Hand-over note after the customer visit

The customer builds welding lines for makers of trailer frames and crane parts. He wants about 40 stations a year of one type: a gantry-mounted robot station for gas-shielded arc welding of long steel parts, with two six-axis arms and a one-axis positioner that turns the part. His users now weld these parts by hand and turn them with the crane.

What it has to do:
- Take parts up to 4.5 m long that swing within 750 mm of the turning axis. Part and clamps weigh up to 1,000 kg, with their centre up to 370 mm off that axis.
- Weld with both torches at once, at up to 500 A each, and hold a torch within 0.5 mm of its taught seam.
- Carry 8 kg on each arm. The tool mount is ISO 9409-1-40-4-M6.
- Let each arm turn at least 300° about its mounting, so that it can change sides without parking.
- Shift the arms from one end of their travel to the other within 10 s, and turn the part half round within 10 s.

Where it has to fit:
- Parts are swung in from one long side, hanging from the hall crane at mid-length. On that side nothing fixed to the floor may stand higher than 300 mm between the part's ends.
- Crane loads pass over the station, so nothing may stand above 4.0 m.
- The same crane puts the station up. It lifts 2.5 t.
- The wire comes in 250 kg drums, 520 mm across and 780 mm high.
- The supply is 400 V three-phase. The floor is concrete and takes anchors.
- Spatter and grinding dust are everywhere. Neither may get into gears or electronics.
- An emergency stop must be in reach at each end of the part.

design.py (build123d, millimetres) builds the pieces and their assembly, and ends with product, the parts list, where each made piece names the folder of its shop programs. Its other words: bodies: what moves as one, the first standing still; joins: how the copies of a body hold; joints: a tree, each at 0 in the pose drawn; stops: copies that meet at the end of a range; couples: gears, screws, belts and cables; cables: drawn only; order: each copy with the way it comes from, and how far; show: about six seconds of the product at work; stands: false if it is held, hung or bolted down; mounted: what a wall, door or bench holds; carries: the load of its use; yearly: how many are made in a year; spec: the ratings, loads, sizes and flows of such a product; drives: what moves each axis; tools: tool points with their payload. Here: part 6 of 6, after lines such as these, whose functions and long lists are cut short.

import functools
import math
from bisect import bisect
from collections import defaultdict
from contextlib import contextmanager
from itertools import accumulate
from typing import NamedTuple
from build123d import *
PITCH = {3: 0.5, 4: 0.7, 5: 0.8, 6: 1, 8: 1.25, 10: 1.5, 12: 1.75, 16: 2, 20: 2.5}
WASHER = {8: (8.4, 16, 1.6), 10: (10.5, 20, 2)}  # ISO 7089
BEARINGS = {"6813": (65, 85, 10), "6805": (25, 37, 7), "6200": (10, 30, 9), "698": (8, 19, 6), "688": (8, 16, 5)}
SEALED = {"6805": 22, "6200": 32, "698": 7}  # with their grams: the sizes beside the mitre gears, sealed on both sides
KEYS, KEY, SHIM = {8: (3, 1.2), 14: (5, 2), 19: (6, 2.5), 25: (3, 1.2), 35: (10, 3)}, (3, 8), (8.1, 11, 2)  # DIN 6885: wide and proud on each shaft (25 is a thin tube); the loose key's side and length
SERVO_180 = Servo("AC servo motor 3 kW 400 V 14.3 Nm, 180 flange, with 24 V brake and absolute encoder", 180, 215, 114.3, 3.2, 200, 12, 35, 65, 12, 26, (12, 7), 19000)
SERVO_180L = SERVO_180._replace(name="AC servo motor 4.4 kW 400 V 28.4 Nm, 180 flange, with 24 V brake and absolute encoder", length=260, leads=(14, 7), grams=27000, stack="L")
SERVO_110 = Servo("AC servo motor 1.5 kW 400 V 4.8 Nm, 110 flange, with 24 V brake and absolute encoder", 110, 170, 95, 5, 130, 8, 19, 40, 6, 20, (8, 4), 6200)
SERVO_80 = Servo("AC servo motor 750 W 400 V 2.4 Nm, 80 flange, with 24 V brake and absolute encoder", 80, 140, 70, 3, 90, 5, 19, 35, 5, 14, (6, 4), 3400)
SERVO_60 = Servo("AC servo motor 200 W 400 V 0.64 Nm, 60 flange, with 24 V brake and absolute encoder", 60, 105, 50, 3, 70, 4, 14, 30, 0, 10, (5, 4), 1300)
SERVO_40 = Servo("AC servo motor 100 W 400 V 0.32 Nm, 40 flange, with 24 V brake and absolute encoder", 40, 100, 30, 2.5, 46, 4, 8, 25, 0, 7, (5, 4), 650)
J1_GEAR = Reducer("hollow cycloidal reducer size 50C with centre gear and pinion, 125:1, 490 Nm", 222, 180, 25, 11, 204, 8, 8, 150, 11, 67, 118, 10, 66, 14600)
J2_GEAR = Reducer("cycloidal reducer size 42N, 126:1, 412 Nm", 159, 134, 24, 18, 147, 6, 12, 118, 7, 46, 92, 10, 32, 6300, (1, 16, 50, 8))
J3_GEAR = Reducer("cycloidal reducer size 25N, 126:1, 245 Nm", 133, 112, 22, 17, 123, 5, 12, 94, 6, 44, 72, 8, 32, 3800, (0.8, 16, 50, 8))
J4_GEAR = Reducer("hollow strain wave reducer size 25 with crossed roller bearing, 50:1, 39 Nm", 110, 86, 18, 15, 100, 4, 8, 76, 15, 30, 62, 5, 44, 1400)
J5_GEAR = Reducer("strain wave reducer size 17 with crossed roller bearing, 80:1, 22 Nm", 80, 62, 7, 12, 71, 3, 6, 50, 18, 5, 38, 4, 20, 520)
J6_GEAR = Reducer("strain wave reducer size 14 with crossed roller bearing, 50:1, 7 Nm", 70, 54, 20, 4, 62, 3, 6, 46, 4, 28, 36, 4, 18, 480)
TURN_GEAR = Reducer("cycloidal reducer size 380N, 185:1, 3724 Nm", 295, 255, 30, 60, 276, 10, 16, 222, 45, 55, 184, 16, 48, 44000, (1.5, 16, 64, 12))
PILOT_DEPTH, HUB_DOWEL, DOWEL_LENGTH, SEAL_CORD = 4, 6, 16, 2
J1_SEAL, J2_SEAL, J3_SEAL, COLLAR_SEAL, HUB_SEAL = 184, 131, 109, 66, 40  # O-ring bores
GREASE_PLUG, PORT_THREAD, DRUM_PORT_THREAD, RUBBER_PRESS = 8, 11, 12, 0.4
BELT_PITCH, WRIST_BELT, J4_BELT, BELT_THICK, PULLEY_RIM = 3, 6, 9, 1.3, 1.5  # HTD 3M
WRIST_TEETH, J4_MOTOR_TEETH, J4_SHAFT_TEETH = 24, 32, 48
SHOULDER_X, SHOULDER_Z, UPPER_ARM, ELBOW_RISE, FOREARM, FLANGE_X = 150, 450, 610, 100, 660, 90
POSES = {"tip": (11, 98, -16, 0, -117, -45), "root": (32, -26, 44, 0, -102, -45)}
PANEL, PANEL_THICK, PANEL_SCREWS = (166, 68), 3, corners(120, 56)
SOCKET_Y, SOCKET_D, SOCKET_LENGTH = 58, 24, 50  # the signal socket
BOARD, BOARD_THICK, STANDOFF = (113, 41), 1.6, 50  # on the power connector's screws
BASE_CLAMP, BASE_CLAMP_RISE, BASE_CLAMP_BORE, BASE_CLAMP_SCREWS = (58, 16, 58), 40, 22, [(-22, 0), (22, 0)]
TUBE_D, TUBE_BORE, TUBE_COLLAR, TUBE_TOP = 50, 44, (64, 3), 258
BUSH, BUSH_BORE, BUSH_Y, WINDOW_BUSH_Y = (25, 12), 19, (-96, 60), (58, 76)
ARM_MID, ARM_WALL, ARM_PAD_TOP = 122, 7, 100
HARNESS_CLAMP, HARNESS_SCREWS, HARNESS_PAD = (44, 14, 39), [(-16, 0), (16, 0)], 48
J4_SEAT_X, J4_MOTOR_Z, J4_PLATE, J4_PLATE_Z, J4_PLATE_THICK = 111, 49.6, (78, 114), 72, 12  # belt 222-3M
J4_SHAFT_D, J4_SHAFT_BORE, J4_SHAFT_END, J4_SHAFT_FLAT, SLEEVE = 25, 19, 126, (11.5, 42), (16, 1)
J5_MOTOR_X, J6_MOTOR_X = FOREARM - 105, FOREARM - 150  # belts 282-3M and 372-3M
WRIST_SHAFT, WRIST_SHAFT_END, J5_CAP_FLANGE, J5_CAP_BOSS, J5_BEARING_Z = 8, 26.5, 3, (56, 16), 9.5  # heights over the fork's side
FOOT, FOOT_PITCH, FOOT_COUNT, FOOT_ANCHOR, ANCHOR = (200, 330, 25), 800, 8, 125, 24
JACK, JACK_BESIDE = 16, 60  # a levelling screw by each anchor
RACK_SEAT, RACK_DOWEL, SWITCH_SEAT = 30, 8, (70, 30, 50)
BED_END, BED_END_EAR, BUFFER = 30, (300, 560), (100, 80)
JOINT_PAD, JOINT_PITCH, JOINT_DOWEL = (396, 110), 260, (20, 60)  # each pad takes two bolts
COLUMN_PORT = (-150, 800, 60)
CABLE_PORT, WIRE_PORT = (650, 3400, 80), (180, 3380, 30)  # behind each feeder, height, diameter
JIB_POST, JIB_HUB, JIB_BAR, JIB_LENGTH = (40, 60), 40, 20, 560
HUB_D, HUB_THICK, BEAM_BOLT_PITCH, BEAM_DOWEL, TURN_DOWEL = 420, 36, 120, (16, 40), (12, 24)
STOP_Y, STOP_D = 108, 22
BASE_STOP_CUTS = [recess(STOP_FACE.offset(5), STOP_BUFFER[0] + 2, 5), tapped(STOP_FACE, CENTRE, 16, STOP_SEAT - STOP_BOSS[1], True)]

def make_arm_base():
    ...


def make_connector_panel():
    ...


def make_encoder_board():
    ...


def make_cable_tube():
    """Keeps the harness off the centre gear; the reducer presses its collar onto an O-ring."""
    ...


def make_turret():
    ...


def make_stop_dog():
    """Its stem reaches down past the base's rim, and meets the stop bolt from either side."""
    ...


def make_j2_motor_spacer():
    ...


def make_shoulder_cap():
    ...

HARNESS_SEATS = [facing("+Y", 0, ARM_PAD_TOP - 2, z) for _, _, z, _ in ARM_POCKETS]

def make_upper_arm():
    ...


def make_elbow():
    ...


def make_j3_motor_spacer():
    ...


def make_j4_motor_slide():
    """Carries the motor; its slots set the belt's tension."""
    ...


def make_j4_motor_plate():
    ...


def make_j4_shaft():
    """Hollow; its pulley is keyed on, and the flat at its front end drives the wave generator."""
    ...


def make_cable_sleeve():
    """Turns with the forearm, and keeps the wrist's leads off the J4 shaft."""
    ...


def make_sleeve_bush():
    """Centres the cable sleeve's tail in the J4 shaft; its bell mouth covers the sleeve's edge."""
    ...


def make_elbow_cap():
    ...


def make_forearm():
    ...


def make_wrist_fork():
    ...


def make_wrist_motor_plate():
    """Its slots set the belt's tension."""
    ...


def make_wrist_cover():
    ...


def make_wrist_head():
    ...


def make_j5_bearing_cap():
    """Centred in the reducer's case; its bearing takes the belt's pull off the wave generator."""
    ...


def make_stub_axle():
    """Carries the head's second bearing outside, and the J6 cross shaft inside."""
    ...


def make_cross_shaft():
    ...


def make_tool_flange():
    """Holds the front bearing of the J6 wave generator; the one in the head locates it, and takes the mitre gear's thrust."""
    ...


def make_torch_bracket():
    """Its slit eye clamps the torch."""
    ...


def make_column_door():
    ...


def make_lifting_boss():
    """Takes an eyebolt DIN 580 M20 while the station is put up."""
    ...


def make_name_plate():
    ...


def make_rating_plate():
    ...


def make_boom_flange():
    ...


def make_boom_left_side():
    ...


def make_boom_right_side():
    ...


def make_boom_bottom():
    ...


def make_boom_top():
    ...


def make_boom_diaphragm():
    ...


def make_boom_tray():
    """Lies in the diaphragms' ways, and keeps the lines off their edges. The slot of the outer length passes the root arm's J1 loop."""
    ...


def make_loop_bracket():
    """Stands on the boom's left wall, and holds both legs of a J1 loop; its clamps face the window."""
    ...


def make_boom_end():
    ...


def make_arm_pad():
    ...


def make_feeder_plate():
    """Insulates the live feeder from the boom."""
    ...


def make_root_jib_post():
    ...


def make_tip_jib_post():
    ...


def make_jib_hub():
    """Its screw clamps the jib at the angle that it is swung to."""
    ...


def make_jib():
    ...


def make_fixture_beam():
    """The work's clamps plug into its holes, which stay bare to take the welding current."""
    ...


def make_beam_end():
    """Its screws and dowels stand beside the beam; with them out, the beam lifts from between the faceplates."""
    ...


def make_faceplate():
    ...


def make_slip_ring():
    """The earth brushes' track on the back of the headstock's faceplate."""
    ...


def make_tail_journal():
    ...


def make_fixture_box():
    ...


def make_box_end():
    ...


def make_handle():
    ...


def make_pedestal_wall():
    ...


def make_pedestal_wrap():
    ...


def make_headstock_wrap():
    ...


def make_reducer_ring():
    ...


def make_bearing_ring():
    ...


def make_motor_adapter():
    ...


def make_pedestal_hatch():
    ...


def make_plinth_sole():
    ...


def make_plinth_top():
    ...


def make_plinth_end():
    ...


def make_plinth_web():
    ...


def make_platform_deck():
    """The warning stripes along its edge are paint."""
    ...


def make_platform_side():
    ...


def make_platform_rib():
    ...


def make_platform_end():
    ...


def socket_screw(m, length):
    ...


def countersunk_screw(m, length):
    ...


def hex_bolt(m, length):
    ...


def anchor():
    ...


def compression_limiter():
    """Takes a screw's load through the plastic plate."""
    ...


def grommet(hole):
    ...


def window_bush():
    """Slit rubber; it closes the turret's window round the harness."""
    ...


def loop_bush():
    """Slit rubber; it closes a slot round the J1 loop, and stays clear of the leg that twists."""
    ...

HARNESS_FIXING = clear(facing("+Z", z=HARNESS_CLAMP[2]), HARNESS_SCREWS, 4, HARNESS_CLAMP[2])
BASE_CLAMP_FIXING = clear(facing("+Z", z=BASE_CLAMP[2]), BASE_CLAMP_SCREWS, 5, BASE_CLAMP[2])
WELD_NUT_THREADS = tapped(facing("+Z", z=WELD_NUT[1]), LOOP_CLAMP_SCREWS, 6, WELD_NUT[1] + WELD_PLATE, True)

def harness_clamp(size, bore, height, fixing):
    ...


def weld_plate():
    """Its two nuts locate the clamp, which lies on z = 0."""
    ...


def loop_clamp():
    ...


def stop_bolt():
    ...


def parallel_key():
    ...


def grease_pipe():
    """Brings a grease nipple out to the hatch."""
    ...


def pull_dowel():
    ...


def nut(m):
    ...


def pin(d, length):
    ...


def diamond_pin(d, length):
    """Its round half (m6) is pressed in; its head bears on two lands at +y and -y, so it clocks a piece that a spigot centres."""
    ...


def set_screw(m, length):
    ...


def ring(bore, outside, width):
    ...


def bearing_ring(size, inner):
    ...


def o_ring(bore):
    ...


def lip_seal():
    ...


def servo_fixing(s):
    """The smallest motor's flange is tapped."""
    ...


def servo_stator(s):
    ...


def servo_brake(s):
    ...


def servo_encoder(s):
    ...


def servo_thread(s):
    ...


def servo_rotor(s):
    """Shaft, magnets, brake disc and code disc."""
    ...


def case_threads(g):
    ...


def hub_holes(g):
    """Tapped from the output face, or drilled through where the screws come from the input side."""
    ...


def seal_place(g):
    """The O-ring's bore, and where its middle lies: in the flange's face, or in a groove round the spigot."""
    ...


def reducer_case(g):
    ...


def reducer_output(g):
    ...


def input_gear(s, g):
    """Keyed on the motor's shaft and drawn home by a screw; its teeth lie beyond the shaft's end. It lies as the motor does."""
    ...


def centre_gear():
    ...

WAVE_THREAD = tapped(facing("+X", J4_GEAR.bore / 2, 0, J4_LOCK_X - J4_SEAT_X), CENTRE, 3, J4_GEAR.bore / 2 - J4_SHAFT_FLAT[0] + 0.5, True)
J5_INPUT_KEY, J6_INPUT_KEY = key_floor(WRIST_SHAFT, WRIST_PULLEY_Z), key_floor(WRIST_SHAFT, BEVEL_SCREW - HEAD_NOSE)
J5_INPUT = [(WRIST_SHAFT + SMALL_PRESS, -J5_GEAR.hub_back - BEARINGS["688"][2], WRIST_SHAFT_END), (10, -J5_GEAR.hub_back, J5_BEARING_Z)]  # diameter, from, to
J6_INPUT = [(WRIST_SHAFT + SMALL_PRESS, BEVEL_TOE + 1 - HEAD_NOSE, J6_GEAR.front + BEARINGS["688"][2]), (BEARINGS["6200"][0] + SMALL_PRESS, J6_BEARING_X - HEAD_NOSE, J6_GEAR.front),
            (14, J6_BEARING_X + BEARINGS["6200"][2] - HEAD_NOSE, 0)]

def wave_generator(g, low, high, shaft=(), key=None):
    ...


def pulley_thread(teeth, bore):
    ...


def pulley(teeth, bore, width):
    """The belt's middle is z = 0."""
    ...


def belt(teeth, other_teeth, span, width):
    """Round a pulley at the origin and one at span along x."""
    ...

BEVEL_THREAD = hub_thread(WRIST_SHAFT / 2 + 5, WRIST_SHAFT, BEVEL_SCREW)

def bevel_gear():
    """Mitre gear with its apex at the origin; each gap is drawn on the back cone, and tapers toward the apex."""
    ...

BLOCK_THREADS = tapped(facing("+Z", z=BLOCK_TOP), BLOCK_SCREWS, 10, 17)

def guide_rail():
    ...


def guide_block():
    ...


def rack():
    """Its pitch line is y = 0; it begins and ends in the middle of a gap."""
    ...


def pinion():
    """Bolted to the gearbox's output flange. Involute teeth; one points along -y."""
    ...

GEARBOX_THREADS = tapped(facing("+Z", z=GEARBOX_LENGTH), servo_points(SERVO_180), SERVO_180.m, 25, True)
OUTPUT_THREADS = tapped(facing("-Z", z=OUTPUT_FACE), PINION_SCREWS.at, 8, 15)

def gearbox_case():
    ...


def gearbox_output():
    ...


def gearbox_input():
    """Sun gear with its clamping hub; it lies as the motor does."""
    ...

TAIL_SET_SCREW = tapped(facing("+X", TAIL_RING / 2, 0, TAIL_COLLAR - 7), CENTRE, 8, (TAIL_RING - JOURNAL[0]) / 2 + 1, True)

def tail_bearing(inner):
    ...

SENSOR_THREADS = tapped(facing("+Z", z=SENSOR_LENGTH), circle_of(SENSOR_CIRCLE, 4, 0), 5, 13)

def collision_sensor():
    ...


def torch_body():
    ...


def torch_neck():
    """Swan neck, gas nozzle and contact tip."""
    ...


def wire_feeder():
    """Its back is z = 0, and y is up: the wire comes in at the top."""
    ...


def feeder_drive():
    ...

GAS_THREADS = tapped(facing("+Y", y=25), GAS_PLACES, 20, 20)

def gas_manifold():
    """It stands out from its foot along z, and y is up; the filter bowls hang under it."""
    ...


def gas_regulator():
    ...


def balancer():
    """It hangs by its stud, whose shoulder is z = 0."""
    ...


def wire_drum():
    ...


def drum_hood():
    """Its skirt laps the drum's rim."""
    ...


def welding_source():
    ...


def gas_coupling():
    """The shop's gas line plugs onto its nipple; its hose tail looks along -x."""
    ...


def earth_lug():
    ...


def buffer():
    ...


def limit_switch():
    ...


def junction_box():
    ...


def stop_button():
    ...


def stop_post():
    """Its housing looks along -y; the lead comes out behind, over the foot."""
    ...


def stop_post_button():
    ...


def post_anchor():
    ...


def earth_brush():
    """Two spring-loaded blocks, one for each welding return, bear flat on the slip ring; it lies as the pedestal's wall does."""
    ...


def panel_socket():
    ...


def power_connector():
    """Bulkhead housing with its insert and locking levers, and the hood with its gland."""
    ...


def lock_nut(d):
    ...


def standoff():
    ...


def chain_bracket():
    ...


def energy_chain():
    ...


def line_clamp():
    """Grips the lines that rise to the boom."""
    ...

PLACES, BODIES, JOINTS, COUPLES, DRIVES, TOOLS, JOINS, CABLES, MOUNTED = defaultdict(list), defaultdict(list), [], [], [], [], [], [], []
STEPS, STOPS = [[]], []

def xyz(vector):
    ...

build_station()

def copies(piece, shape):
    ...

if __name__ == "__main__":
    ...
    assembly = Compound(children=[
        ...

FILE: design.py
        *copies("Column door", make_column_door()),  # Column door
        *copies("Lifting boss", make_lifting_boss()),  # Lifting boss
        *copies("Name plate", make_name_plate()),  # Name plate
        *copies("Rating plate", make_rating_plate()),  # Rating plate
        *copies("Boom bottom", make_boom_bottom()),  # Boom bottom
        *copies("Boom left side", make_boom_left_side()),  # Boom left side
        *copies("Boom right side", make_boom_right_side()),  # Boom right side
        *copies("Boom diaphragm", make_boom_diaphragm()),  # Boom diaphragm
        *copies("Boom tray", make_boom_tray()),  # Boom tray
        *copies("Loop bracket", make_loop_bracket()),  # Loop bracket
        *copies("Boom end", make_boom_end()),  # Boom end
        *copies("Boom top", make_boom_top()),  # Boom top
        *copies("Boom flange", make_boom_flange()),  # Boom flange
        *copies("Arm pad", make_arm_pad()),  # Arm pad
        *copies("Tip jib post", make_tip_jib_post()),  # Tip jib post
        *copies("Root jib post", make_root_jib_post()),  # Root jib post
        *copies("Platform side", make_platform_side()),  # Platform side
        *copies("Platform rib", make_platform_rib()),  # Platform rib
        *copies("Platform end", make_platform_end()),  # Platform end
        *copies("Platform deck", make_platform_deck()),  # Platform deck
        *copies("Plinth sole", make_plinth_sole()),  # Plinth sole
        *copies("Plinth web", make_plinth_web()),  # Plinth web
        *copies("Plinth top", make_plinth_top()),  # Plinth top
        *copies("Plinth end", make_plinth_end()),  # Plinth end
        *copies("Pedestal wrap", make_pedestal_wrap()),  # Pedestal wrap
        *copies("Pedestal wall", make_pedestal_wall()),  # Pedestal wall
        *copies("Headstock wrap", make_headstock_wrap()),  # Headstock wrap
        *copies("Reducer ring", make_reducer_ring()),  # Reducer ring
        *copies("Bearing ring", make_bearing_ring()),  # Bearing ring
        *copies("Fixture beam", make_fixture_beam()),  # Fixture beam
        *copies("Fixture box", make_fixture_box()),  # Fixture box
        *copies("Box end", make_box_end()),  # Box end
        *copies("Handle", make_handle()),  # Handle
        *copies("Beam end", make_beam_end()),  # Beam end
        *copies("Faceplate", make_faceplate()),  # Faceplate
        *copies("Slip ring", make_slip_ring()),  # Slip ring
        *copies("Tail journal", make_tail_journal()),  # Tail journal
        *copies("Motor adapter", make_motor_adapter()),  # Motor adapter
        *copies("Pedestal hatch", make_pedestal_hatch()),  # Pedestal hatch
        *copies("Turret", make_turret()),  # Turret
        *copies("Arm base", make_arm_base()),  # Arm base
        *copies("Cable tube", make_cable_tube()),  # Cable tube
        *copies("Connector panel", make_connector_panel()),  # Connector panel
        *copies("Encoder board", make_encoder_board()),  # Encoder board
        *copies("Stop dog", make_stop_dog()),  # Stop dog
        *copies("J2 motor spacer", make_j2_motor_spacer()),  # J2 motor spacer
        *copies("Shoulder cap", make_shoulder_cap()),  # Shoulder cap
        *copies("Upper arm", make_upper_arm()),  # Upper arm
        *copies("Elbow", make_elbow()),  # Elbow
        *copies("J3 motor spacer", make_j3_motor_spacer()),  # J3 motor spacer
        *copies("J4 motor slide", make_j4_motor_slide()),  # J4 motor slide
        *copies("J4 motor plate", make_j4_motor_plate()),  # J4 motor plate
        *copies("J4 shaft", make_j4_shaft()),  # J4 shaft
        *copies("Forearm", make_forearm()),  # Forearm
        *copies("Cable sleeve", make_cable_sleeve()),  # Cable sleeve
        *copies("Sleeve bush", make_sleeve_bush()),  # Sleeve bush
        *copies("Elbow cap", make_elbow_cap()),  # Elbow cap
        *copies("Wrist fork", make_wrist_fork()),  # Wrist fork
        *copies("Wrist head", make_wrist_head()),  # Wrist head
        *copies("J5 bearing cap", make_j5_bearing_cap()),  # J5 bearing cap
        *copies("Stub axle", make_stub_axle()),  # Stub axle
        *copies("Cross shaft", make_cross_shaft()),  # Cross shaft
        *copies("Wrist motor plate", make_wrist_motor_plate()),  # Wrist motor plate
        *copies("Wrist cover", make_wrist_cover()),  # Wrist cover
        *copies("Tool flange", make_tool_flange()),  # Tool flange
        *copies("Torch bracket", make_torch_bracket()),  # Torch bracket
        *copies("Feeder plate", make_feeder_plate()),  # Feeder plate
        *copies("Jib hub", make_jib_hub()),  # Jib hub
        *copies("Jib", make_jib()),  # Jib
        *copies("Levelling screw", set_screw(JACK, FOOT[2])),  # Levelling screw
        *copies("Anchor", anchor()),  # Anchor
        *copies("Guide rail", guide_rail()),  # Guide rail
        *copies("Guide block", guide_block()),  # Guide block
        *copies("Rack", rack()),  # Rack
        *copies("Junction box", junction_box()),  # Junction box
        *copies("Gas coupling", gas_coupling()),  # Gas coupling
        *copies("Buffer", buffer()),  # Buffer
        *copies("Limit switch", limit_switch()),  # Limit switch
        *copies("Chain bracket", chain_bracket()),  # Chain bracket
        *copies("Energy chain", energy_chain()),  # Energy chain
        *copies("Line clamp", line_clamp()),  # Line clamp
        *copies("Earth lug", earth_lug()),  # Earth lug
        *copies("Track gearbox case", gearbox_case()),  # Track gearbox case
        *copies("Track gearbox output", gearbox_output()),  # Track gearbox output
        *copies("Track gearbox input", gearbox_input()),  # Track gearbox input
        *copies("Pinion", pinion()),  # Pinion
        *copies("Servo 180 stator", servo_stator(SERVO_180)),  # Servo 180 stator
        *copies("Servo 180 rotor", servo_rotor(SERVO_180)),  # Servo 180 rotor
        *copies("Servo 180 brake", servo_brake(SERVO_180)),  # Servo 180 brake
        *copies("Servo 180 encoder", servo_encoder(SERVO_180)),  # Servo 180 encoder
        *copies("Grommet 60", grommet(COLUMN_PORT[2])),  # Grommet 60
        *copies("Gas manifold", gas_manifold()),  # Gas manifold
        *copies("Gas regulator", gas_regulator()),  # Gas regulator
        *copies("Positioner reducer case", reducer_case(TURN_GEAR)),  # Positioner reducer case
        *copies("Positioner reducer output", reducer_output(TURN_GEAR)),  # Positioner reducer output
        *copies("Earth brush", earth_brush()),  # Earth brush
        *copies("Grease pipe", grease_pipe()),  # Grease pipe
        *copies("Pull dowel", pull_dowel()),  # Pull dowel
        *copies("Servo 180L stator", servo_stator(SERVO_180L)),  # Servo 180L stator
        *copies("Servo 180L rotor", servo_rotor(SERVO_180L)),  # Servo 180L rotor
        *copies("Servo 180L brake", servo_brake(SERVO_180L)),  # Servo 180L brake
        *copies("Servo 180L encoder", servo_encoder(SERVO_180L)),  # Servo 180L encoder
        *copies("Grease plug", set_screw(GREASE_PLUG, GREASE_PLUG)),  # Grease plug
        *copies("Positioner input gear", input_gear(SERVO_180L, TURN_GEAR)),  # Positioner input gear
        *copies("Tail bearing housing", tail_bearing(False)),  # Tail bearing housing
        *copies("Tail bearing ring", tail_bearing(True)),  # Tail bearing ring
        *copies("Stop button", stop_button()),  # Stop button
        *copies("Button nut", lock_nut(STOP_D)),  # Button nut
        *copies("Stop post", stop_post()),  # Stop post
        *copies("Stop post button", stop_post_button()),  # Stop post button
        *copies("Post anchor", post_anchor()),  # Post anchor
        *copies("Lip seal", lip_seal()),  # Lip seal
        *copies("Window bush", window_bush()),  # Window bush
        *copies("Harness bush", ring(BUSH_BORE, BUSH[0] + RUBBER_PRESS, BUSH[1])),  # Harness bush
        *copies("J1 O-ring", o_ring(J1_SEAL)),  # J1 O-ring
        *copies("J1 reducer case", reducer_case(J1_GEAR)),  # J1 reducer case
        *copies("J1 reducer output", reducer_output(J1_GEAR)),  # J1 reducer output
        *copies("J1 centre gear", centre_gear()),  # J1 centre gear
        *copies("O-ring 95", o_ring(SERVO_110.pilot)),  # O-ring 95
        *copies("Servo 110 stator", servo_stator(SERVO_110)),  # Servo 110 stator
        *copies("Servo 110 rotor", servo_rotor(SERVO_110)),  # Servo 110 rotor
        *copies("Servo 110 brake", servo_brake(SERVO_110)),  # Servo 110 brake
        *copies("Servo 110 encoder", servo_encoder(SERVO_110)),  # Servo 110 encoder
        *copies("J1 pinion", input_gear(SERVO_110, J1_GEAR)),  # J1 pinion
        *copies("O-ring 50", o_ring(TUBE_D)),  # O-ring 50
        *copies("O-ring 66", o_ring(COLLAR_SEAL)),  # O-ring 66
        *copies("Socket", panel_socket()),  # Socket
        *copies("Socket nut", lock_nut(SOCKET_D)),  # Socket nut
        *copies("Standoff", standoff()),  # Standoff
        *copies("Power connector", power_connector()),  # Power connector
        *copies("Stop bolt", stop_bolt()),  # Stop bolt
        *copies("Base clamp", harness_clamp(BASE_CLAMP, BASE_CLAMP_BORE, BASE_CLAMP_RISE, BASE_CLAMP_FIXING)),  # Base clamp
        *copies("Clamp weld plate", weld_plate()),  # Clamp weld plate
        *copies("Loop clamp", loop_clamp()),  # Loop clamp
        *copies("Loop bush", loop_bush()),  # Loop bush
        *copies("J2 O-ring", o_ring(J2_SEAL)),  # J2 O-ring
        *copies("J2 reducer case", reducer_case(J2_GEAR)),  # J2 reducer case
        *copies("J2 reducer output", reducer_output(J2_GEAR)),  # J2 reducer output
        *copies("J2 input gear", input_gear(SERVO_110, J2_GEAR)),  # J2 input gear
        *copies("O-ring 40", o_ring(HUB_SEAL)),  # O-ring 40
        *copies("Harness clamp", harness_clamp(HARNESS_CLAMP, BUSH_BORE - 1, ARM_MID - HARNESS_SEATS[0].origin.Y, HARNESS_FIXING)),  # Harness clamp
        *copies("J3 O-ring", o_ring(J3_SEAL)),  # J3 O-ring
        *copies("J3 reducer case", reducer_case(J3_GEAR)),  # J3 reducer case
        *copies("J3 reducer output", reducer_output(J3_GEAR)),  # J3 reducer output
        *copies("O-ring 70", o_ring(SERVO_80.pilot)),  # O-ring 70
        *copies("Servo 80 stator", servo_stator(SERVO_80)),  # Servo 80 stator
        *copies("Servo 80 rotor", servo_rotor(SERVO_80)),  # Servo 80 rotor
        *copies("Servo 80 brake", servo_brake(SERVO_80)),  # Servo 80 brake
        *copies("Servo 80 encoder", servo_encoder(SERVO_80)),  # Servo 80 encoder
        *copies("J3 input gear", input_gear(SERVO_80, J3_GEAR)),  # J3 input gear
        *copies("J4 reducer case", reducer_case(J4_GEAR)),  # J4 reducer case
        *copies("J4 reducer output", reducer_output(J4_GEAR)),  # J4 reducer output
        *copies("J4 wave generator", wave_generator(J4_GEAR, -26, 24)),  # J4 wave generator
        *copies("Bearing 6805 inner ring", bearing_ring("6805", True)),  # Bearing 6805 inner ring
        *copies("Bearing 6805 outer ring", bearing_ring("6805", False)),  # Bearing 6805 outer ring
        *copies("Servo 60 stator", servo_stator(SERVO_60)),  # Servo 60 stator
        *copies("Servo 60 rotor", servo_rotor(SERVO_60)),  # Servo 60 rotor
        *copies("Servo 60 brake", servo_brake(SERVO_60)),  # Servo 60 brake
        *copies("Servo 60 encoder", servo_encoder(SERVO_60)),  # Servo 60 encoder
        *copies("Pulley 32", pulley(J4_MOTOR_TEETH, SERVO_60.shaft, J4_BELT)),  # Pulley 32
        *copies("Pulley 48", pulley(J4_SHAFT_TEETH, J4_SHAFT_D, J4_BELT)),  # Pulley 48
        *copies("J4 belt", belt(J4_MOTOR_TEETH, J4_SHAFT_TEETH, ELBOW_RISE - J4_MOTOR_Z, J4_BELT)),  # J4 belt
        *copies("J6 reducer case", reducer_case(J6_GEAR)),  # J6 reducer case
        *copies("J6 reducer output", reducer_output(J6_GEAR)),  # J6 reducer output
        *copies("J6 wave generator", wave_generator(J6_GEAR, -4, 22, J6_INPUT, J6_INPUT_KEY)),  # J6 wave generator
        *copies("Bevel gear", bevel_gear()),  # Bevel gear
        *copies("J5 reducer case", reducer_case(J5_GEAR)),  # J5 reducer case
        *copies("J5 reducer output", reducer_output(J5_GEAR)),  # J5 reducer output
        *copies("J5 wave generator", wave_generator(J5_GEAR, -14, 5, J5_INPUT, J5_INPUT_KEY)),  # J5 wave generator
        *copies("Bearing 698 inner ring", bearing_ring("698", True)),  # Bearing 698 inner ring
        *copies("Bearing 698 outer ring", bearing_ring("698", False)),  # Bearing 698 outer ring
        *copies("Bearing 688 inner ring", bearing_ring("688", True)),  # Bearing 688 inner ring
        *copies("Bearing 688 outer ring", bearing_ring("688", False)),  # Bearing 688 outer ring
        *copies("Bearing 6200 inner ring", bearing_ring("6200", True)),  # Bearing 6200 inner ring
        *copies("Bearing 6200 outer ring", bearing_ring("6200", False)),  # Bearing 6200 outer ring
        *copies("Bearing 6813 inner ring", bearing_ring("6813", True)),  # Bearing 6813 inner ring
        *copies("Bearing 6813 outer ring", bearing_ring("6813", False)),  # Bearing 6813 outer ring
        *copies("Key", parallel_key()),  # Key
        *copies("Shim", ring(*SHIM)),  # Shim
        *copies("Servo 40 stator", servo_stator(SERVO_40)),  # Servo 40 stator
        *copies("Servo 40 rotor", servo_rotor(SERVO_40)),  # Servo 40 rotor
        *copies("Servo 40 brake", servo_brake(SERVO_40)),  # Servo 40 brake
        *copies("Servo 40 encoder", servo_encoder(SERVO_40)),  # Servo 40 encoder
        *copies("Pulley 24", pulley(WRIST_TEETH, WRIST_SHAFT, WRIST_BELT)),  # Pulley 24
        *copies("J5 belt", belt(WRIST_TEETH, WRIST_TEETH, FOREARM - J5_MOTOR_X, WRIST_BELT)),  # J5 belt
        *copies("J6 belt", belt(WRIST_TEETH, WRIST_TEETH, FOREARM - J6_MOTOR_X, WRIST_BELT)),  # J6 belt
        *copies("Collision sensor", collision_sensor()),  # Collision sensor
        *copies("Torch body", torch_body()),  # Torch body
        *copies("Torch neck", torch_neck()),  # Torch neck
        *copies("Compression limiter", compression_limiter()),  # Compression limiter
        *copies("Grommet 80", grommet(CABLE_PORT[2])),  # Grommet 80
        *copies("Grommet 30", grommet(WIRE_PORT[2])),  # Grommet 30
        *copies("Wire feeder", wire_feeder()),  # Wire feeder
        *copies("Feeder drive", feeder_drive()),  # Feeder drive
        *copies("Balancer", balancer()),  # Balancer
        *copies("Welding source", welding_source()),  # Welding source
        *copies("Wire drum", wire_drum()),  # Wire drum
        *copies("Drum hood", drum_hood()),  # Drum hood
        *copies("Nut M6", nut(6)),  # Nut M6
        *copies("Dowel 12x24", pin(12, 24)),  # Dowel 12x24
        *copies("Diamond pin 6x16", diamond_pin(HUB_DOWEL, DOWEL_LENGTH)),  # Diamond pin 6x16
        *copies("Diamond pin 12x24", diamond_pin(*TURN_DOWEL)),  # Diamond pin 12x24
        *copies("Dowel 8x40", pin(RACK_DOWEL, 40)),  # Dowel 8x40
        *copies("Dowel 20x60", pin(*JOINT_DOWEL)),  # Dowel 20x60
        *copies("Washer M10", ring(*WASHER[10])),  # Washer M10
        *copies("Washer M8", ring(*WASHER[8])),  # Washer M8
        *copies("Nut M8", nut(8)),  # Nut M8
        *copies("Bolt M20x70", hex_bolt(20, 70)),  # Bolt M20x70
        *copies("Flat screw M5x20", countersunk_screw(5, 20)),  # Flat screw M5x20
        *copies("Flat screw M6x16", countersunk_screw(6, 16)),  # Flat screw M6x16
        *copies("Screw M3x10", socket_screw(3, 10)),  # Screw M3x10
        *copies("Screw M3x12", socket_screw(3, 12)),  # Screw M3x12
        *copies("Screw M3x18", socket_screw(3, 18)),  # Screw M3x18
        *copies("Screw M3x25", socket_screw(3, 25)),  # Screw M3x25
        *copies("Screw M4x8", socket_screw(4, 8)),  # Screw M4x8
        *copies("Screw M4x10", socket_screw(4, 10)),  # Screw M4x10
        *copies("Screw M4x12", socket_screw(4, 12)),  # Screw M4x12
        *copies("Screw M4x14", socket_screw(4, 14)),  # Screw M4x14
        *copies("Screw M4x20", socket_screw(4, 20)),  # Screw M4x20
        *copies("Screw M4x28", socket_screw(4, 28)),  # Screw M4x28
        *copies("Screw M4x30", socket_screw(4, 30)),  # Screw M4x30

        *copies("Screw M4x45", socket_screw(4, 45)),  # Screw M4x45
        *copies("Screw M5x10", socket_screw(5, 10)),  # Screw M5x10
        *copies("Screw M5x20", socket_screw(5, 20)),  # Screw M5x20
        *copies("Screw M5x25", socket_screw(5, 25)),  # Screw M5x25
        *copies("Screw M5x35", socket_screw(5, 35)),  # Screw M5x35
        *copies("Screw M5x40", socket_screw(5, 40)),  # Screw M5x40
        *copies("Screw M5x65", socket_screw(5, 65)),  # Screw M5x65
        *copies("Screw M6x12", socket_screw(6, 12)),  # Screw M6x12
        *copies("Screw M6x14", socket_screw(6, 14)),  # Screw M6x14
        *copies("Screw M6x18", socket_screw(6, 18)),  # Screw M6x18
        *copies("Screw M6x20", socket_screw(6, 20)),  # Screw M6x20
        *copies("Screw M6x25", socket_screw(6, 25)),  # Screw M6x25
        *copies("Screw M6x30", socket_screw(6, 30)),  # Screw M6x30
        *copies("Screw M6x35", socket_screw(6, 35)),  # Screw M6x35
        *copies("Screw M6x40", socket_screw(6, 40)),  # Screw M6x40
        *copies("Screw M6x45", socket_screw(6, 45)),  # Screw M6x45
        *copies("Screw M8x12", socket_screw(8, 12)),  # Screw M8x12
        *copies("Screw M8x14", socket_screw(8, 14)),  # Screw M8x14
        *copies("Screw M8x16", socket_screw(8, 16)),  # Screw M8x16
        *copies("Screw M8x25", socket_screw(8, 25)),  # Screw M8x25
        *copies("Screw M8x30", socket_screw(8, 30)),  # Screw M8x30
        *copies("Screw M8x35", socket_screw(8, 35)),  # Screw M8x35
        *copies("Screw M8x40", socket_screw(8, 40)),  # Screw M8x40
        *copies("Screw M8x45", socket_screw(8, 45)),  # Screw M8x45
        *copies("Screw M10x35", socket_screw(10, 35)),  # Screw M10x35
        *copies("Screw M10x50", socket_screw(10, 50)),  # Screw M10x50
        *copies("Screw M10x55", socket_screw(10, 55)),  # Screw M10x55
        *copies("Screw M12x40", socket_screw(12, 40)),  # Screw M12x40
        *copies("Screw M12x60", socket_screw(12, 60)),  # Screw M12x60
        *copies("Screw M16x35", socket_screw(16, 35)),  # Screw M16x35
        *copies("Screw M16x40", socket_screw(16, 40)),  # Screw M16x40
        *copies("Screw M16x45", socket_screw(16, 45)),  # Screw M16x45
        *copies("Screw M20x50", socket_screw(20, 50)),  # Screw M20x50
        *copies("Set screw M3x4", set_screw(3, 4)),  # Set screw M3x4
        *copies("Set screw M3x8", set_screw(3, 8)),  # Set screw M3x8
        *copies("Set screw M8x12", set_screw(8, 12)),  # Set screw M8x12
    ])

# ================================================================ product
ORANGE, ARM_ORANGE, BLUE, NAVY, SILVER = "#e8481a paint", "#f5661a paint", "#1460cc paint", "#1d2f6b paint", "#c4c8cc paint"
STEEL, ALLOY, CAST_ALLOY = "mild steel S235", "aluminium 6061-T6", "aluminium A356"  # the castings are ordered in the T6 temper
MADE = {
    (STEEL, BLUE): "Bed beam, Bed cross member, Bed foot, Bed end, Switch seat, Cable tray, Plinth sole, Plinth web, Plinth top, Plinth end, Pedestal wrap, Headstock wrap, Pedestal wall, "
                   "Reducer ring, Bearing ring, Pedestal hatch",
    (STEEL, ORANGE): "Carriage plate, Carriage rib, Drum stop, Column foot, Column side, Column front, Column back, Column diaphragm, Column head, Column top, Column gusset, Boom flange, Boom bottom, "
                     "Head shelf, Head web, Column door, Lifting boss, Joint pad, Block pad, Drive pad, Boom tray, Loop bracket, "
                     "Boom left side, Boom right side, Boom diaphragm, Boom end, Boom top, Tip jib post, Root jib post, Fixture beam, Beam end, Fixture box, Box end, Handle",
    (STEEL, NAVY): "Platform side, Platform rib, Platform end",
    (STEEL, "#7d6660 paint"): "Platform deck",
    (STEEL, "steel"): "Front rail seat, Rear rail seat, Rack seat, Arm pad, Faceplate, Cable tube, J4 shaft",
    (STEEL, "zinc steel"): "Jib hub, Jib, Drive plate, J4 motor slide, Stop dog",
    ("steel C45", "blackened steel"): "Tail journal, Motor adapter, Stub axle, Cross shaft, J5 bearing cap",
    ("copper", "copper"): "Slip ring",
    ("stainless steel 304", "stainless steel"): "Cable sleeve, Tool flange",
    ("ductile iron", SILVER): "Arm base",
    ("ductile iron", ARM_ORANGE): "Turret",
    (CAST_ALLOY, ARM_ORANGE): "Upper arm, Elbow, Forearm",
    (CAST_ALLOY, SILVER): "Wrist fork",
    (ALLOY, "aluminium"): "J2 motor spacer, J3 motor spacer, J4 motor plate, Wrist head, Torch bracket, Wrist motor plate",
    ("aluminium 5052-H32", "aluminium"): "Name plate, Rating plate, Connector panel",
    ("acetal (POM)", "black plastic"): "Feeder plate, Sleeve bush",
    ("PA12", SILVER): "Elbow cap, Wrist cover",
    ("PA12", ARM_ORANGE): "Shoulder cap",
    ("FR4", "green plastic"): "Encoder board",
}


def threads(*patterns):
    return [{"male": False, "d": h.m, "pitch": PITCH[h.m], "from": xyz(h.on.from_local_coords(p)), "to": xyz(h.on.from_local_coords((*p, -h.depth)))} for h in patterns if h.kind == "tapped" for p in h.at]


def axial_thread(male, d, pitch, start, end):
    return [{"male": male, "d": d, "pitch": pitch, "from": [0, 0, start], "to": [0, 0, end]}]


def bought(name, finish, grams, thread=(), material="steel", **more):
    return {"bought": name, "finish": finish, "material": material, "grams": round(grams, 1), **({"threads": list(thread)} if thread else {}), **more}


PIECES = {name: {"folder": name.lower().replace(" ", "_"), "material": material, "finish": finish} for (material, finish), names in MADE.items() for name in names.split(", ")}
STANDARDS = {"Screw": "ISO4762", "Bolt": "ISO4017", "Flat screw": "ISO10642", "Set screw": "ISO4026", "Nut": "ISO7040", "Washer": "ISO7089", "Dowel": "ISO2338"}
for piece in PLACES:
    kind, _, size = piece.rpartition(" ")
    if kind in STANDARDS and size[-1].isdigit():
        PIECES[piece] = {"bought": f"{STANDARDS[kind]} {size}"}
for bore in (HUB_SEAL, TUBE_D, COLLAR_SEAL, SERVO_80.pilot, SERVO_110.pilot):
    PIECES[f"O-ring {bore}"] = {"bought": f"ORING {bore}x{SEAL_CORD}", "material": "rubber NBR"}
PIECES["Grease plug"], PIECES["Levelling screw"] = {"bought": f"ISO4026 M{GREASE_PLUG}x{GREASE_PLUG}"}, {"bought": f"ISO4026 M{JACK}x{FOOT[2]}"}
for size in BEARINGS:
    PIECES.update({f"Bearing {size} {part} ring": {"bought": f"BEARING {size}"} for part in ("inner", "outer")})
PIECES.update({f"Bearing 6813 {part} ring": bought("deep groove ball bearing 65 x 85 x 10 (6813)", "steel", grams) for part, grams in (("inner", 40), ("outer", 90))})
for size, grams in SEALED.items():
    sealed = f"sealed deep groove ball bearing {' x '.join(map(str, BEARINGS[size]))} ({size}-2RS)"
    PIECES[f"Bearing {size} inner ring"], PIECES[f"Bearing {size} outer ring"] = bought(sealed, "steel", 0.4 * grams), bought(sealed, "steel", 0.6 * grams)
for s in (SERVO_180L, SERVO_180, SERVO_110, SERVO_80, SERVO_60, SERVO_40):
    servo = f"Servo {s.side}{s.stack}"
    PIECES.update({f"{servo} stator": bought(s.name, "black paint", 0.55 * s.grams, threads(servo_fixing(s))), f"{servo} rotor": bought(s.name, "steel", 0.23 * s.grams, threads(*servo_thread(s))),
                   f"{servo} brake": bought(s.name, "black paint", 0.17 * s.grams), f"{servo} encoder": bought(s.name, "#a81e22 plastic", 0.05 * s.grams, material="PA6")})
PIECES["Servo 110 stator"]["finish"] = PIECES["Servo 110 brake"]["finish"] = PIECES["Servo 110 encoder"]["finish"] = "#d5d6d8 paint"
for joint, g, inputs in (("J1", J1_GEAR, {"centre gear": 0.13, "pinion": 0.02}), ("J2", J2_GEAR, {"input gear": 0.025}), ("J3", J3_GEAR, {"input gear": 0.04}), ("J4", J4_GEAR, {"wave generator": 0.2}),
                         ("J5", J5_GEAR, {"wave generator": 0.11}), ("J6", J6_GEAR, {"wave generator": 0.12}), ("Positioner", TURN_GEAR, {"input gear": 0.009})):
    case = 0.29 if g is TURN_GEAR else 0.33
    PIECES[f"{joint} reducer case"] = bought(g.name, "blackened steel", case * g.grams, threads(*case_threads(g)))
    PIECES[f"{joint} reducer output"] = bought(g.name, "steel", (1 - case - sum(inputs.values())) * g.grams, threads(hub_holes(g)))
    PIECES.update({f"{joint} {part}": bought(g.name, "steel", share * g.grams) for part, share in inputs.items()})
    if seal_place(g):
        PIECES[f"{joint} O-ring"] = {"bought": f"ORING {seal_place(g)[0]}x{SEAL_CORD}", "material": "rubber NBR"}
for teeth, bore, grams in ((WRIST_TEETH, WRIST_SHAFT, 9), (J4_MOTOR_TEETH, SERVO_60.shaft, 18), (J4_SHAFT_TEETH, J4_SHAFT_D, 36)):
    PIECES[f"Pulley {teeth}"] = bought(f"timing pulley HTD 3M, {teeth} teeth, bore {bore} with keyway", "aluminium", grams, threads(pulley_thread(teeth, bore)), "aluminium")
for joint, length, width in (("J4", 222, J4_BELT), ("J5", 282, WRIST_BELT), ("J6", 372, WRIST_BELT)):
    PIECES[f"{joint} belt"] = bought(f"timing belt HTD {length}-3M-{width}", "black rubber", length * width / 360, material="rubber")
PIECES["J4 wave generator"]["threads"] = threads(WAVE_THREAD)
for hole in (WIRE_PORT[2], COLUMN_PORT[2], CABLE_PORT[2]):
    PIECES[f"Grommet {hole}"] = bought(f"rubber cable bush for a {hole} hole", "black rubber", 0.29 * hole, material="rubber")
RACK_SET, TAIL = "rack and flange pinion set, hardened and ground, module 3, 40 teeth", "self-aligning flange bearing unit, expansion type, bore 80"
GEARBOX = "planetary gearbox size 140 with output flange, 25:1, 750 Nm peak"
TORCH = "robot MIG/MAG welding torch 500 A, water-cooled, 35 degree neck"
STOP_STAND = "floor post with emergency stop button in a housing IP65, two channels, 24 V"
PIECES.update({
    "Anchor": bought("bonded floor anchor M24 with nut", "zinc steel", 340),
    "Guide rail": bought("profile rail size 45, 5880 long", "steel", 61000),
    "Guide block": bought("ball bearing block for a size 45 profile rail", "steel", 2700, threads(BLOCK_THREADS)),
    "Rack": bought(RACK_SET, "blackened steel", 5900),
    "Pinion": bought(RACK_SET, "steel", 2500),
    "Track gearbox case": bought(GEARBOX, "grey paint", 8000, threads(GEARBOX_THREADS)),
    "Track gearbox output": bought(GEARBOX, "steel", 5500, threads(OUTPUT_THREADS)),
    "Track gearbox input": bought(GEARBOX, "steel", 1200),
    "Tail bearing housing": bought(TAIL, "grey paint", 7000),
    "Tail bearing ring": bought(TAIL, "steel", 3000, threads(TAIL_SET_SCREW)),
    "Bevel gear": bought("mitre gear, hardened, module 1.25, 20 teeth, bore 8 with keyway", "steel", 28, threads(BEVEL_THREAD)),
    "Key": bought("parallel key 3 x 3 x 8, form A", "steel", 0.5),
    "Shim": bought("pack of shim rings 8 x 11, 2 thick", "steel", 0.7),
    "Stop bolt": bought("stop bolt M16 with a polyurethane sleeve 24 x 24", "blackened steel", 70, axial_thread(True, 16, PITCH[16], 0, -BASE_STOP_CUTS[1].depth)),
    "Base clamp": bought("cable clamp 22 mm with steel cover plate", "black plastic", 50, material="PP"),
    "Clamp weld plate": bought("weld plate DIN 3015-1 group 3, two M6, unplated", "steel", 38, threads(WELD_NUT_THREADS), STEEL),
    "Loop clamp": bought("cable clamp DIN 3015-1 group 3, 22 mm, with steel cover plate", "black plastic", 65, material="PP"),
    "Loop bush": bought("slit rubber cable entry for a 130 x 50 opening", "black rubber", 150, material="rubber"),
    "Lip seal": bought("radial shaft seal 50x65x8", "black rubber", 18, material="rubber NBR"),
    "Grease pipe": bought("grease nipple with extension M8 x 250", "zinc steel", 130, axial_thread(True, GREASE_PLUG, PITCH[GREASE_PLUG], 0, -GREASE_PLUG)),
    "Pull dowel": bought("hardened dowel 16 x 40 with an extraction thread", "steel", 57),
    "Diamond pin 6x16": bought("hardened diamond locating pin 6 x 16", "steel", 3),
    "Diamond pin 12x24": bought("hardened diamond locating pin 12 x 24", "steel", 17),
    "Harness bush": bought("slit rubber cable bush for a 25 hole", "black rubber", 3, material="rubber"),
    "Window bush": bought("slit rubber cable entry for a 96 x 44 opening", "black rubber", 70, material="rubber"),
    "Harness clamp": bought("cable clamp 18 mm with steel cover plate", "black plastic", 25, material="PP"),
    "Gas coupling": bought("elbow quick coupling for shielding gas, 10 bar, stud M12", "brass", 140, axial_thread(True, 12, PITCH[12], 0, -16), "brass"),
    "Earth lug": bought("crimp ring lug 16 mm2 for M8", "copper", 18, material="copper"),
    "Buffer": bought("polyurethane buffer 100 x 80 with stud M12", "black rubber", 620, axial_thread(True, 12, PITCH[12], 0, -BED_END), "TPU"),
    "Limit switch": bought("inductive limit switch 24 V, range 10 mm", "yellow plastic", 120, material="PA6"),
    "Chain bracket": bought("end bracket of an energy chain 250 x 50, with strain relief", "black plastic", 380, material="PA6"),
    "Energy chain": bought("energy chain 250 x 50, radius 135, 2.8 m long", "black plastic", 7500, material="PA6"),
    "Line clamp": bought("split strain relief block with inserts for 13 lines", "black plastic", 350, material="PA6"),
    "Junction box": bought("connector box 400 V 63 A with sockets, IP54", "light grey paint", 4500),
    "Stop button": bought("emergency stop button 22 mm, two channels, 24 V", "red plastic", 60, axial_thread(True, STOP_D, 1, 0, -40), "PA6"),
    "Stop post": bought(STOP_STAND, "yellow paint", 8000),
    "Stop post button": bought(STOP_STAND, "red plastic", 60, material="PA6"),
    "Post anchor": bought("floor anchor M10 with nut", "zinc steel", 27),
    "Button nut": bought("lock nut M22x1", "black plastic", 4, axial_thread(False, STOP_D, 1, 0, 4), "PA6"),
    "Earth brush": bought("spring-loaded welding earth brushes, copper-graphite, 2 x 500 A, in an insulated holder", "copper", 4200, material="copper"),
    "Power connector": bought("rectangular connector size 16B, 40 poles and earth, 500 V 16 A, with housing and hood", "dark grey paint", 550, material="aluminium"),
    "Socket": bought("circular signal socket with keyed plug, 17 poles, shielded, 60 V 7 A", "nickel", 140, axial_thread(True, SOCKET_D, 1.5, 0, -PANEL_THICK - 10), "brass"),
    "Socket nut": bought("lock nut M24x1.5", "nickel", 5, axial_thread(False, SOCKET_D, 1.5, 0, 4), "brass"),
    "Standoff": bought("hexagon spacer M4 x 50", "brass", 13, axial_thread(False, 4, PITCH[4], 0, STANDOFF), "brass"),
    "Collision sensor": bought("torch collision mount, sprung, ISO 9409-1-40", "aluminium", 650, threads(SENSOR_THREADS), "aluminium"),
    "Torch body": bought(TORCH, "#d8584a plastic", 450, material="brass"),
    "Torch neck": bought(TORCH, "chrome", 450, material="copper"),
    "Wire feeder": bought("wire straightener with feeder control and gas valve, 42 V", "#7d8c9c paint", 3500, material="aluminium"),
    "Feeder drive": bought("four-roll wire drive 42 V 150 W", "black paint", 3000),
    "Gas manifold": bought("shielding gas manifold with filters and gauges, 10 bar", "white paint", 3200, threads(GAS_THREADS), "aluminium"),
    "Gas regulator": bought("gas pressure regulator 10 bar, M20", "#3f86c8 paint", 450, axial_thread(True, 20, PITCH[20], 0, -16), "aluminium"),
    "Balancer": bought("spring balancer 3 to 5 kg with stud M8", "yellow paint", 1500, axial_thread(True, 8, PITCH[8], JIB_BAR + 11, JIB_BAR - 4)),
    "Compression limiter": bought("flanged compression limiter for M8, 15 long", "zinc steel", 10),
    "Wire drum": bought("drum of welding wire 1.2 mm, 250 kg", "#b9c6dc paint", 258000, material="card"),
    "Drum hood": bought("pay-off hood for a wire drum", "#e8a070 plastic", 1500, material="PP"),
    "Welding source": bought("MIG/MAG welding source 400 V 25 kVA, 500 A, with water cooler", "#b4b4ae paint", 110000),
})

CLEAR = {"tip": (-120, -12, 19, -13, -51, -21), "root": (39, -53, 31, -16, -6, 4)}
FIRST_SEAMS = {"tip": (-116, -3, -8, -12, -33, -24), "root": (45, -37, 3, -16, 6, 4)}
SECOND_SEAMS = {"tip": (-115, -5, -19, 10, -2, -3), "root": (31, -35, 16, -27, -39, -5)}


def arms(**angles):
    return {f"{tag} J{k + 1}": angle - POSES[tag][k] for tag in angles for k, angle in enumerate(angles[tag])}


product = {
    "name": "Travelling-column arc welding station with two hanging arms",
    "yearly": 40,
    "pieces": PIECES,
    "bodies": dict(BODIES),
    # Screws into and through reducers are class 12.9, on degreased faces; those in moving parts and all set screws get thread locker.
    # Grease plugs and pipes, the positioner's hub face and its adapter's faces, and the wrist's reducers get anaerobic sealant.
    "joins": JOINS,
    "joints": JOINTS,
    "stops": STOPS,
    "couples": COUPLES,
    "drives": DRIVES,
    "tools": TOOLS,
    # Supply rails. The control cabinets, with a breaker for each drive and a fuse for each low-voltage output, are left out; they plug into the track's junction box.
    #   400 V three-phase, 16 A an arm: six servo drives -> 22 mm trunk (18 phase cores, 12 brake cores, earth) -> 40-pole connector on the base -> a lead to each motor (J1, J2 9 A peak; J3 5 A; J4 to J6 2 A)
    #   400 V three-phase: track drive, 20 A peak -> 12 mm lead through the energy chain; positioner drive, 40 A peak -> 20 mm trunk to the headstock's box -> 14 mm lead
    #   24 V 6 A: a brake output on each drive, by two cores of that motor's power lead; limit switches and stop buttons -> safety inputs
    #   24 V 0.15 A an arm: 10 mm signal trunk -> 17-pole socket -> encoder board (0.5 A fuse, step-down to 5 V 0.6 A, 3.6 V cell behind a diode) -> a lead to each encoder
    #   5 V 0.1 A with sense cores: track and positioner drives -> 7 mm leads -> their encoders
    #   42 V 4 A: welding source's feeder output -> 8 mm lead -> wire feeder and gas valve; collision switch -> 4 mm lead -> torch -> two cores of the torch hose
    #   500 A: welding source -> 18 mm cable -> feeder -> torch hose -> arc -> work -> its clamps -> fixture -> faceplate -> slip ring -> earth brush -> 18 mm return
    #   Earth: a core in each power lead to its motor's case; both junction boxes are bonded to their frames; a 6 mm lead goes to the lug under the carriage
    #   Water: the source's cooler -> two 8 mm hoses -> feeder -> torch hose -> torch. Gas: coupling on the bed -> 10 mm hose -> manifold -> 8 mm hose -> feeder's valve -> torch hose -> nozzle
    #   All four stop buttons, and the gates of the user's fence, open both channels of the safety relay, which takes the torque off every drive, drops the brakes and stops arc and wire.
    #   Each welding source's own mains lead (63 A fuse) and its link to the cabinets are not drawn
    # The leads in the arms are robot torsion cable, rated for 360 degrees a metre either way; none is tied between the J1 loop's clamp and the turret's neck.
    # The harness loops at shoulder and elbow wear slit sleeves of silicone-coated glass cloth. The encoder boards are lacquered, all but their contacts, and their plugs are sealed.
    "cables": CABLES,
    "order": STEPS[0],
    "show": [
        {"move": {**arms(root=CLEAR["root"]), "tip J2": -70, "tip J5": 40}, "seconds": 0.8},
        {"move": {**arms(**CLEAR), "track": -300}, "seconds": 1},
        {"move": arms(**FIRST_SEAMS), "seconds": 0.4},
        {"move": {"track": -2000}, "seconds": 1.8, "steady": True},
        {"move": arms(**CLEAR), "seconds": 0.4},
        {"move": {"positioner": 90}, "seconds": 0.8},
        {"move": arms(**SECOND_SEAMS), "seconds": 0.4},
        {"move": {"track": -600}, "seconds": 1.4, "steady": True},
    ],
    "carries": [{"on": ["Fixture beam-1"], "newtons": 10000}],  # with its centre up to 370 from the axis
    "stands": False,
    "mounted": MOUNTED,  # bed and pedestals are levelled, grouted and anchored; the stop posts are anchored; platform and welding sources only stand by their weight
    "spec": {"grams": 8500000, "volts": 400},
}
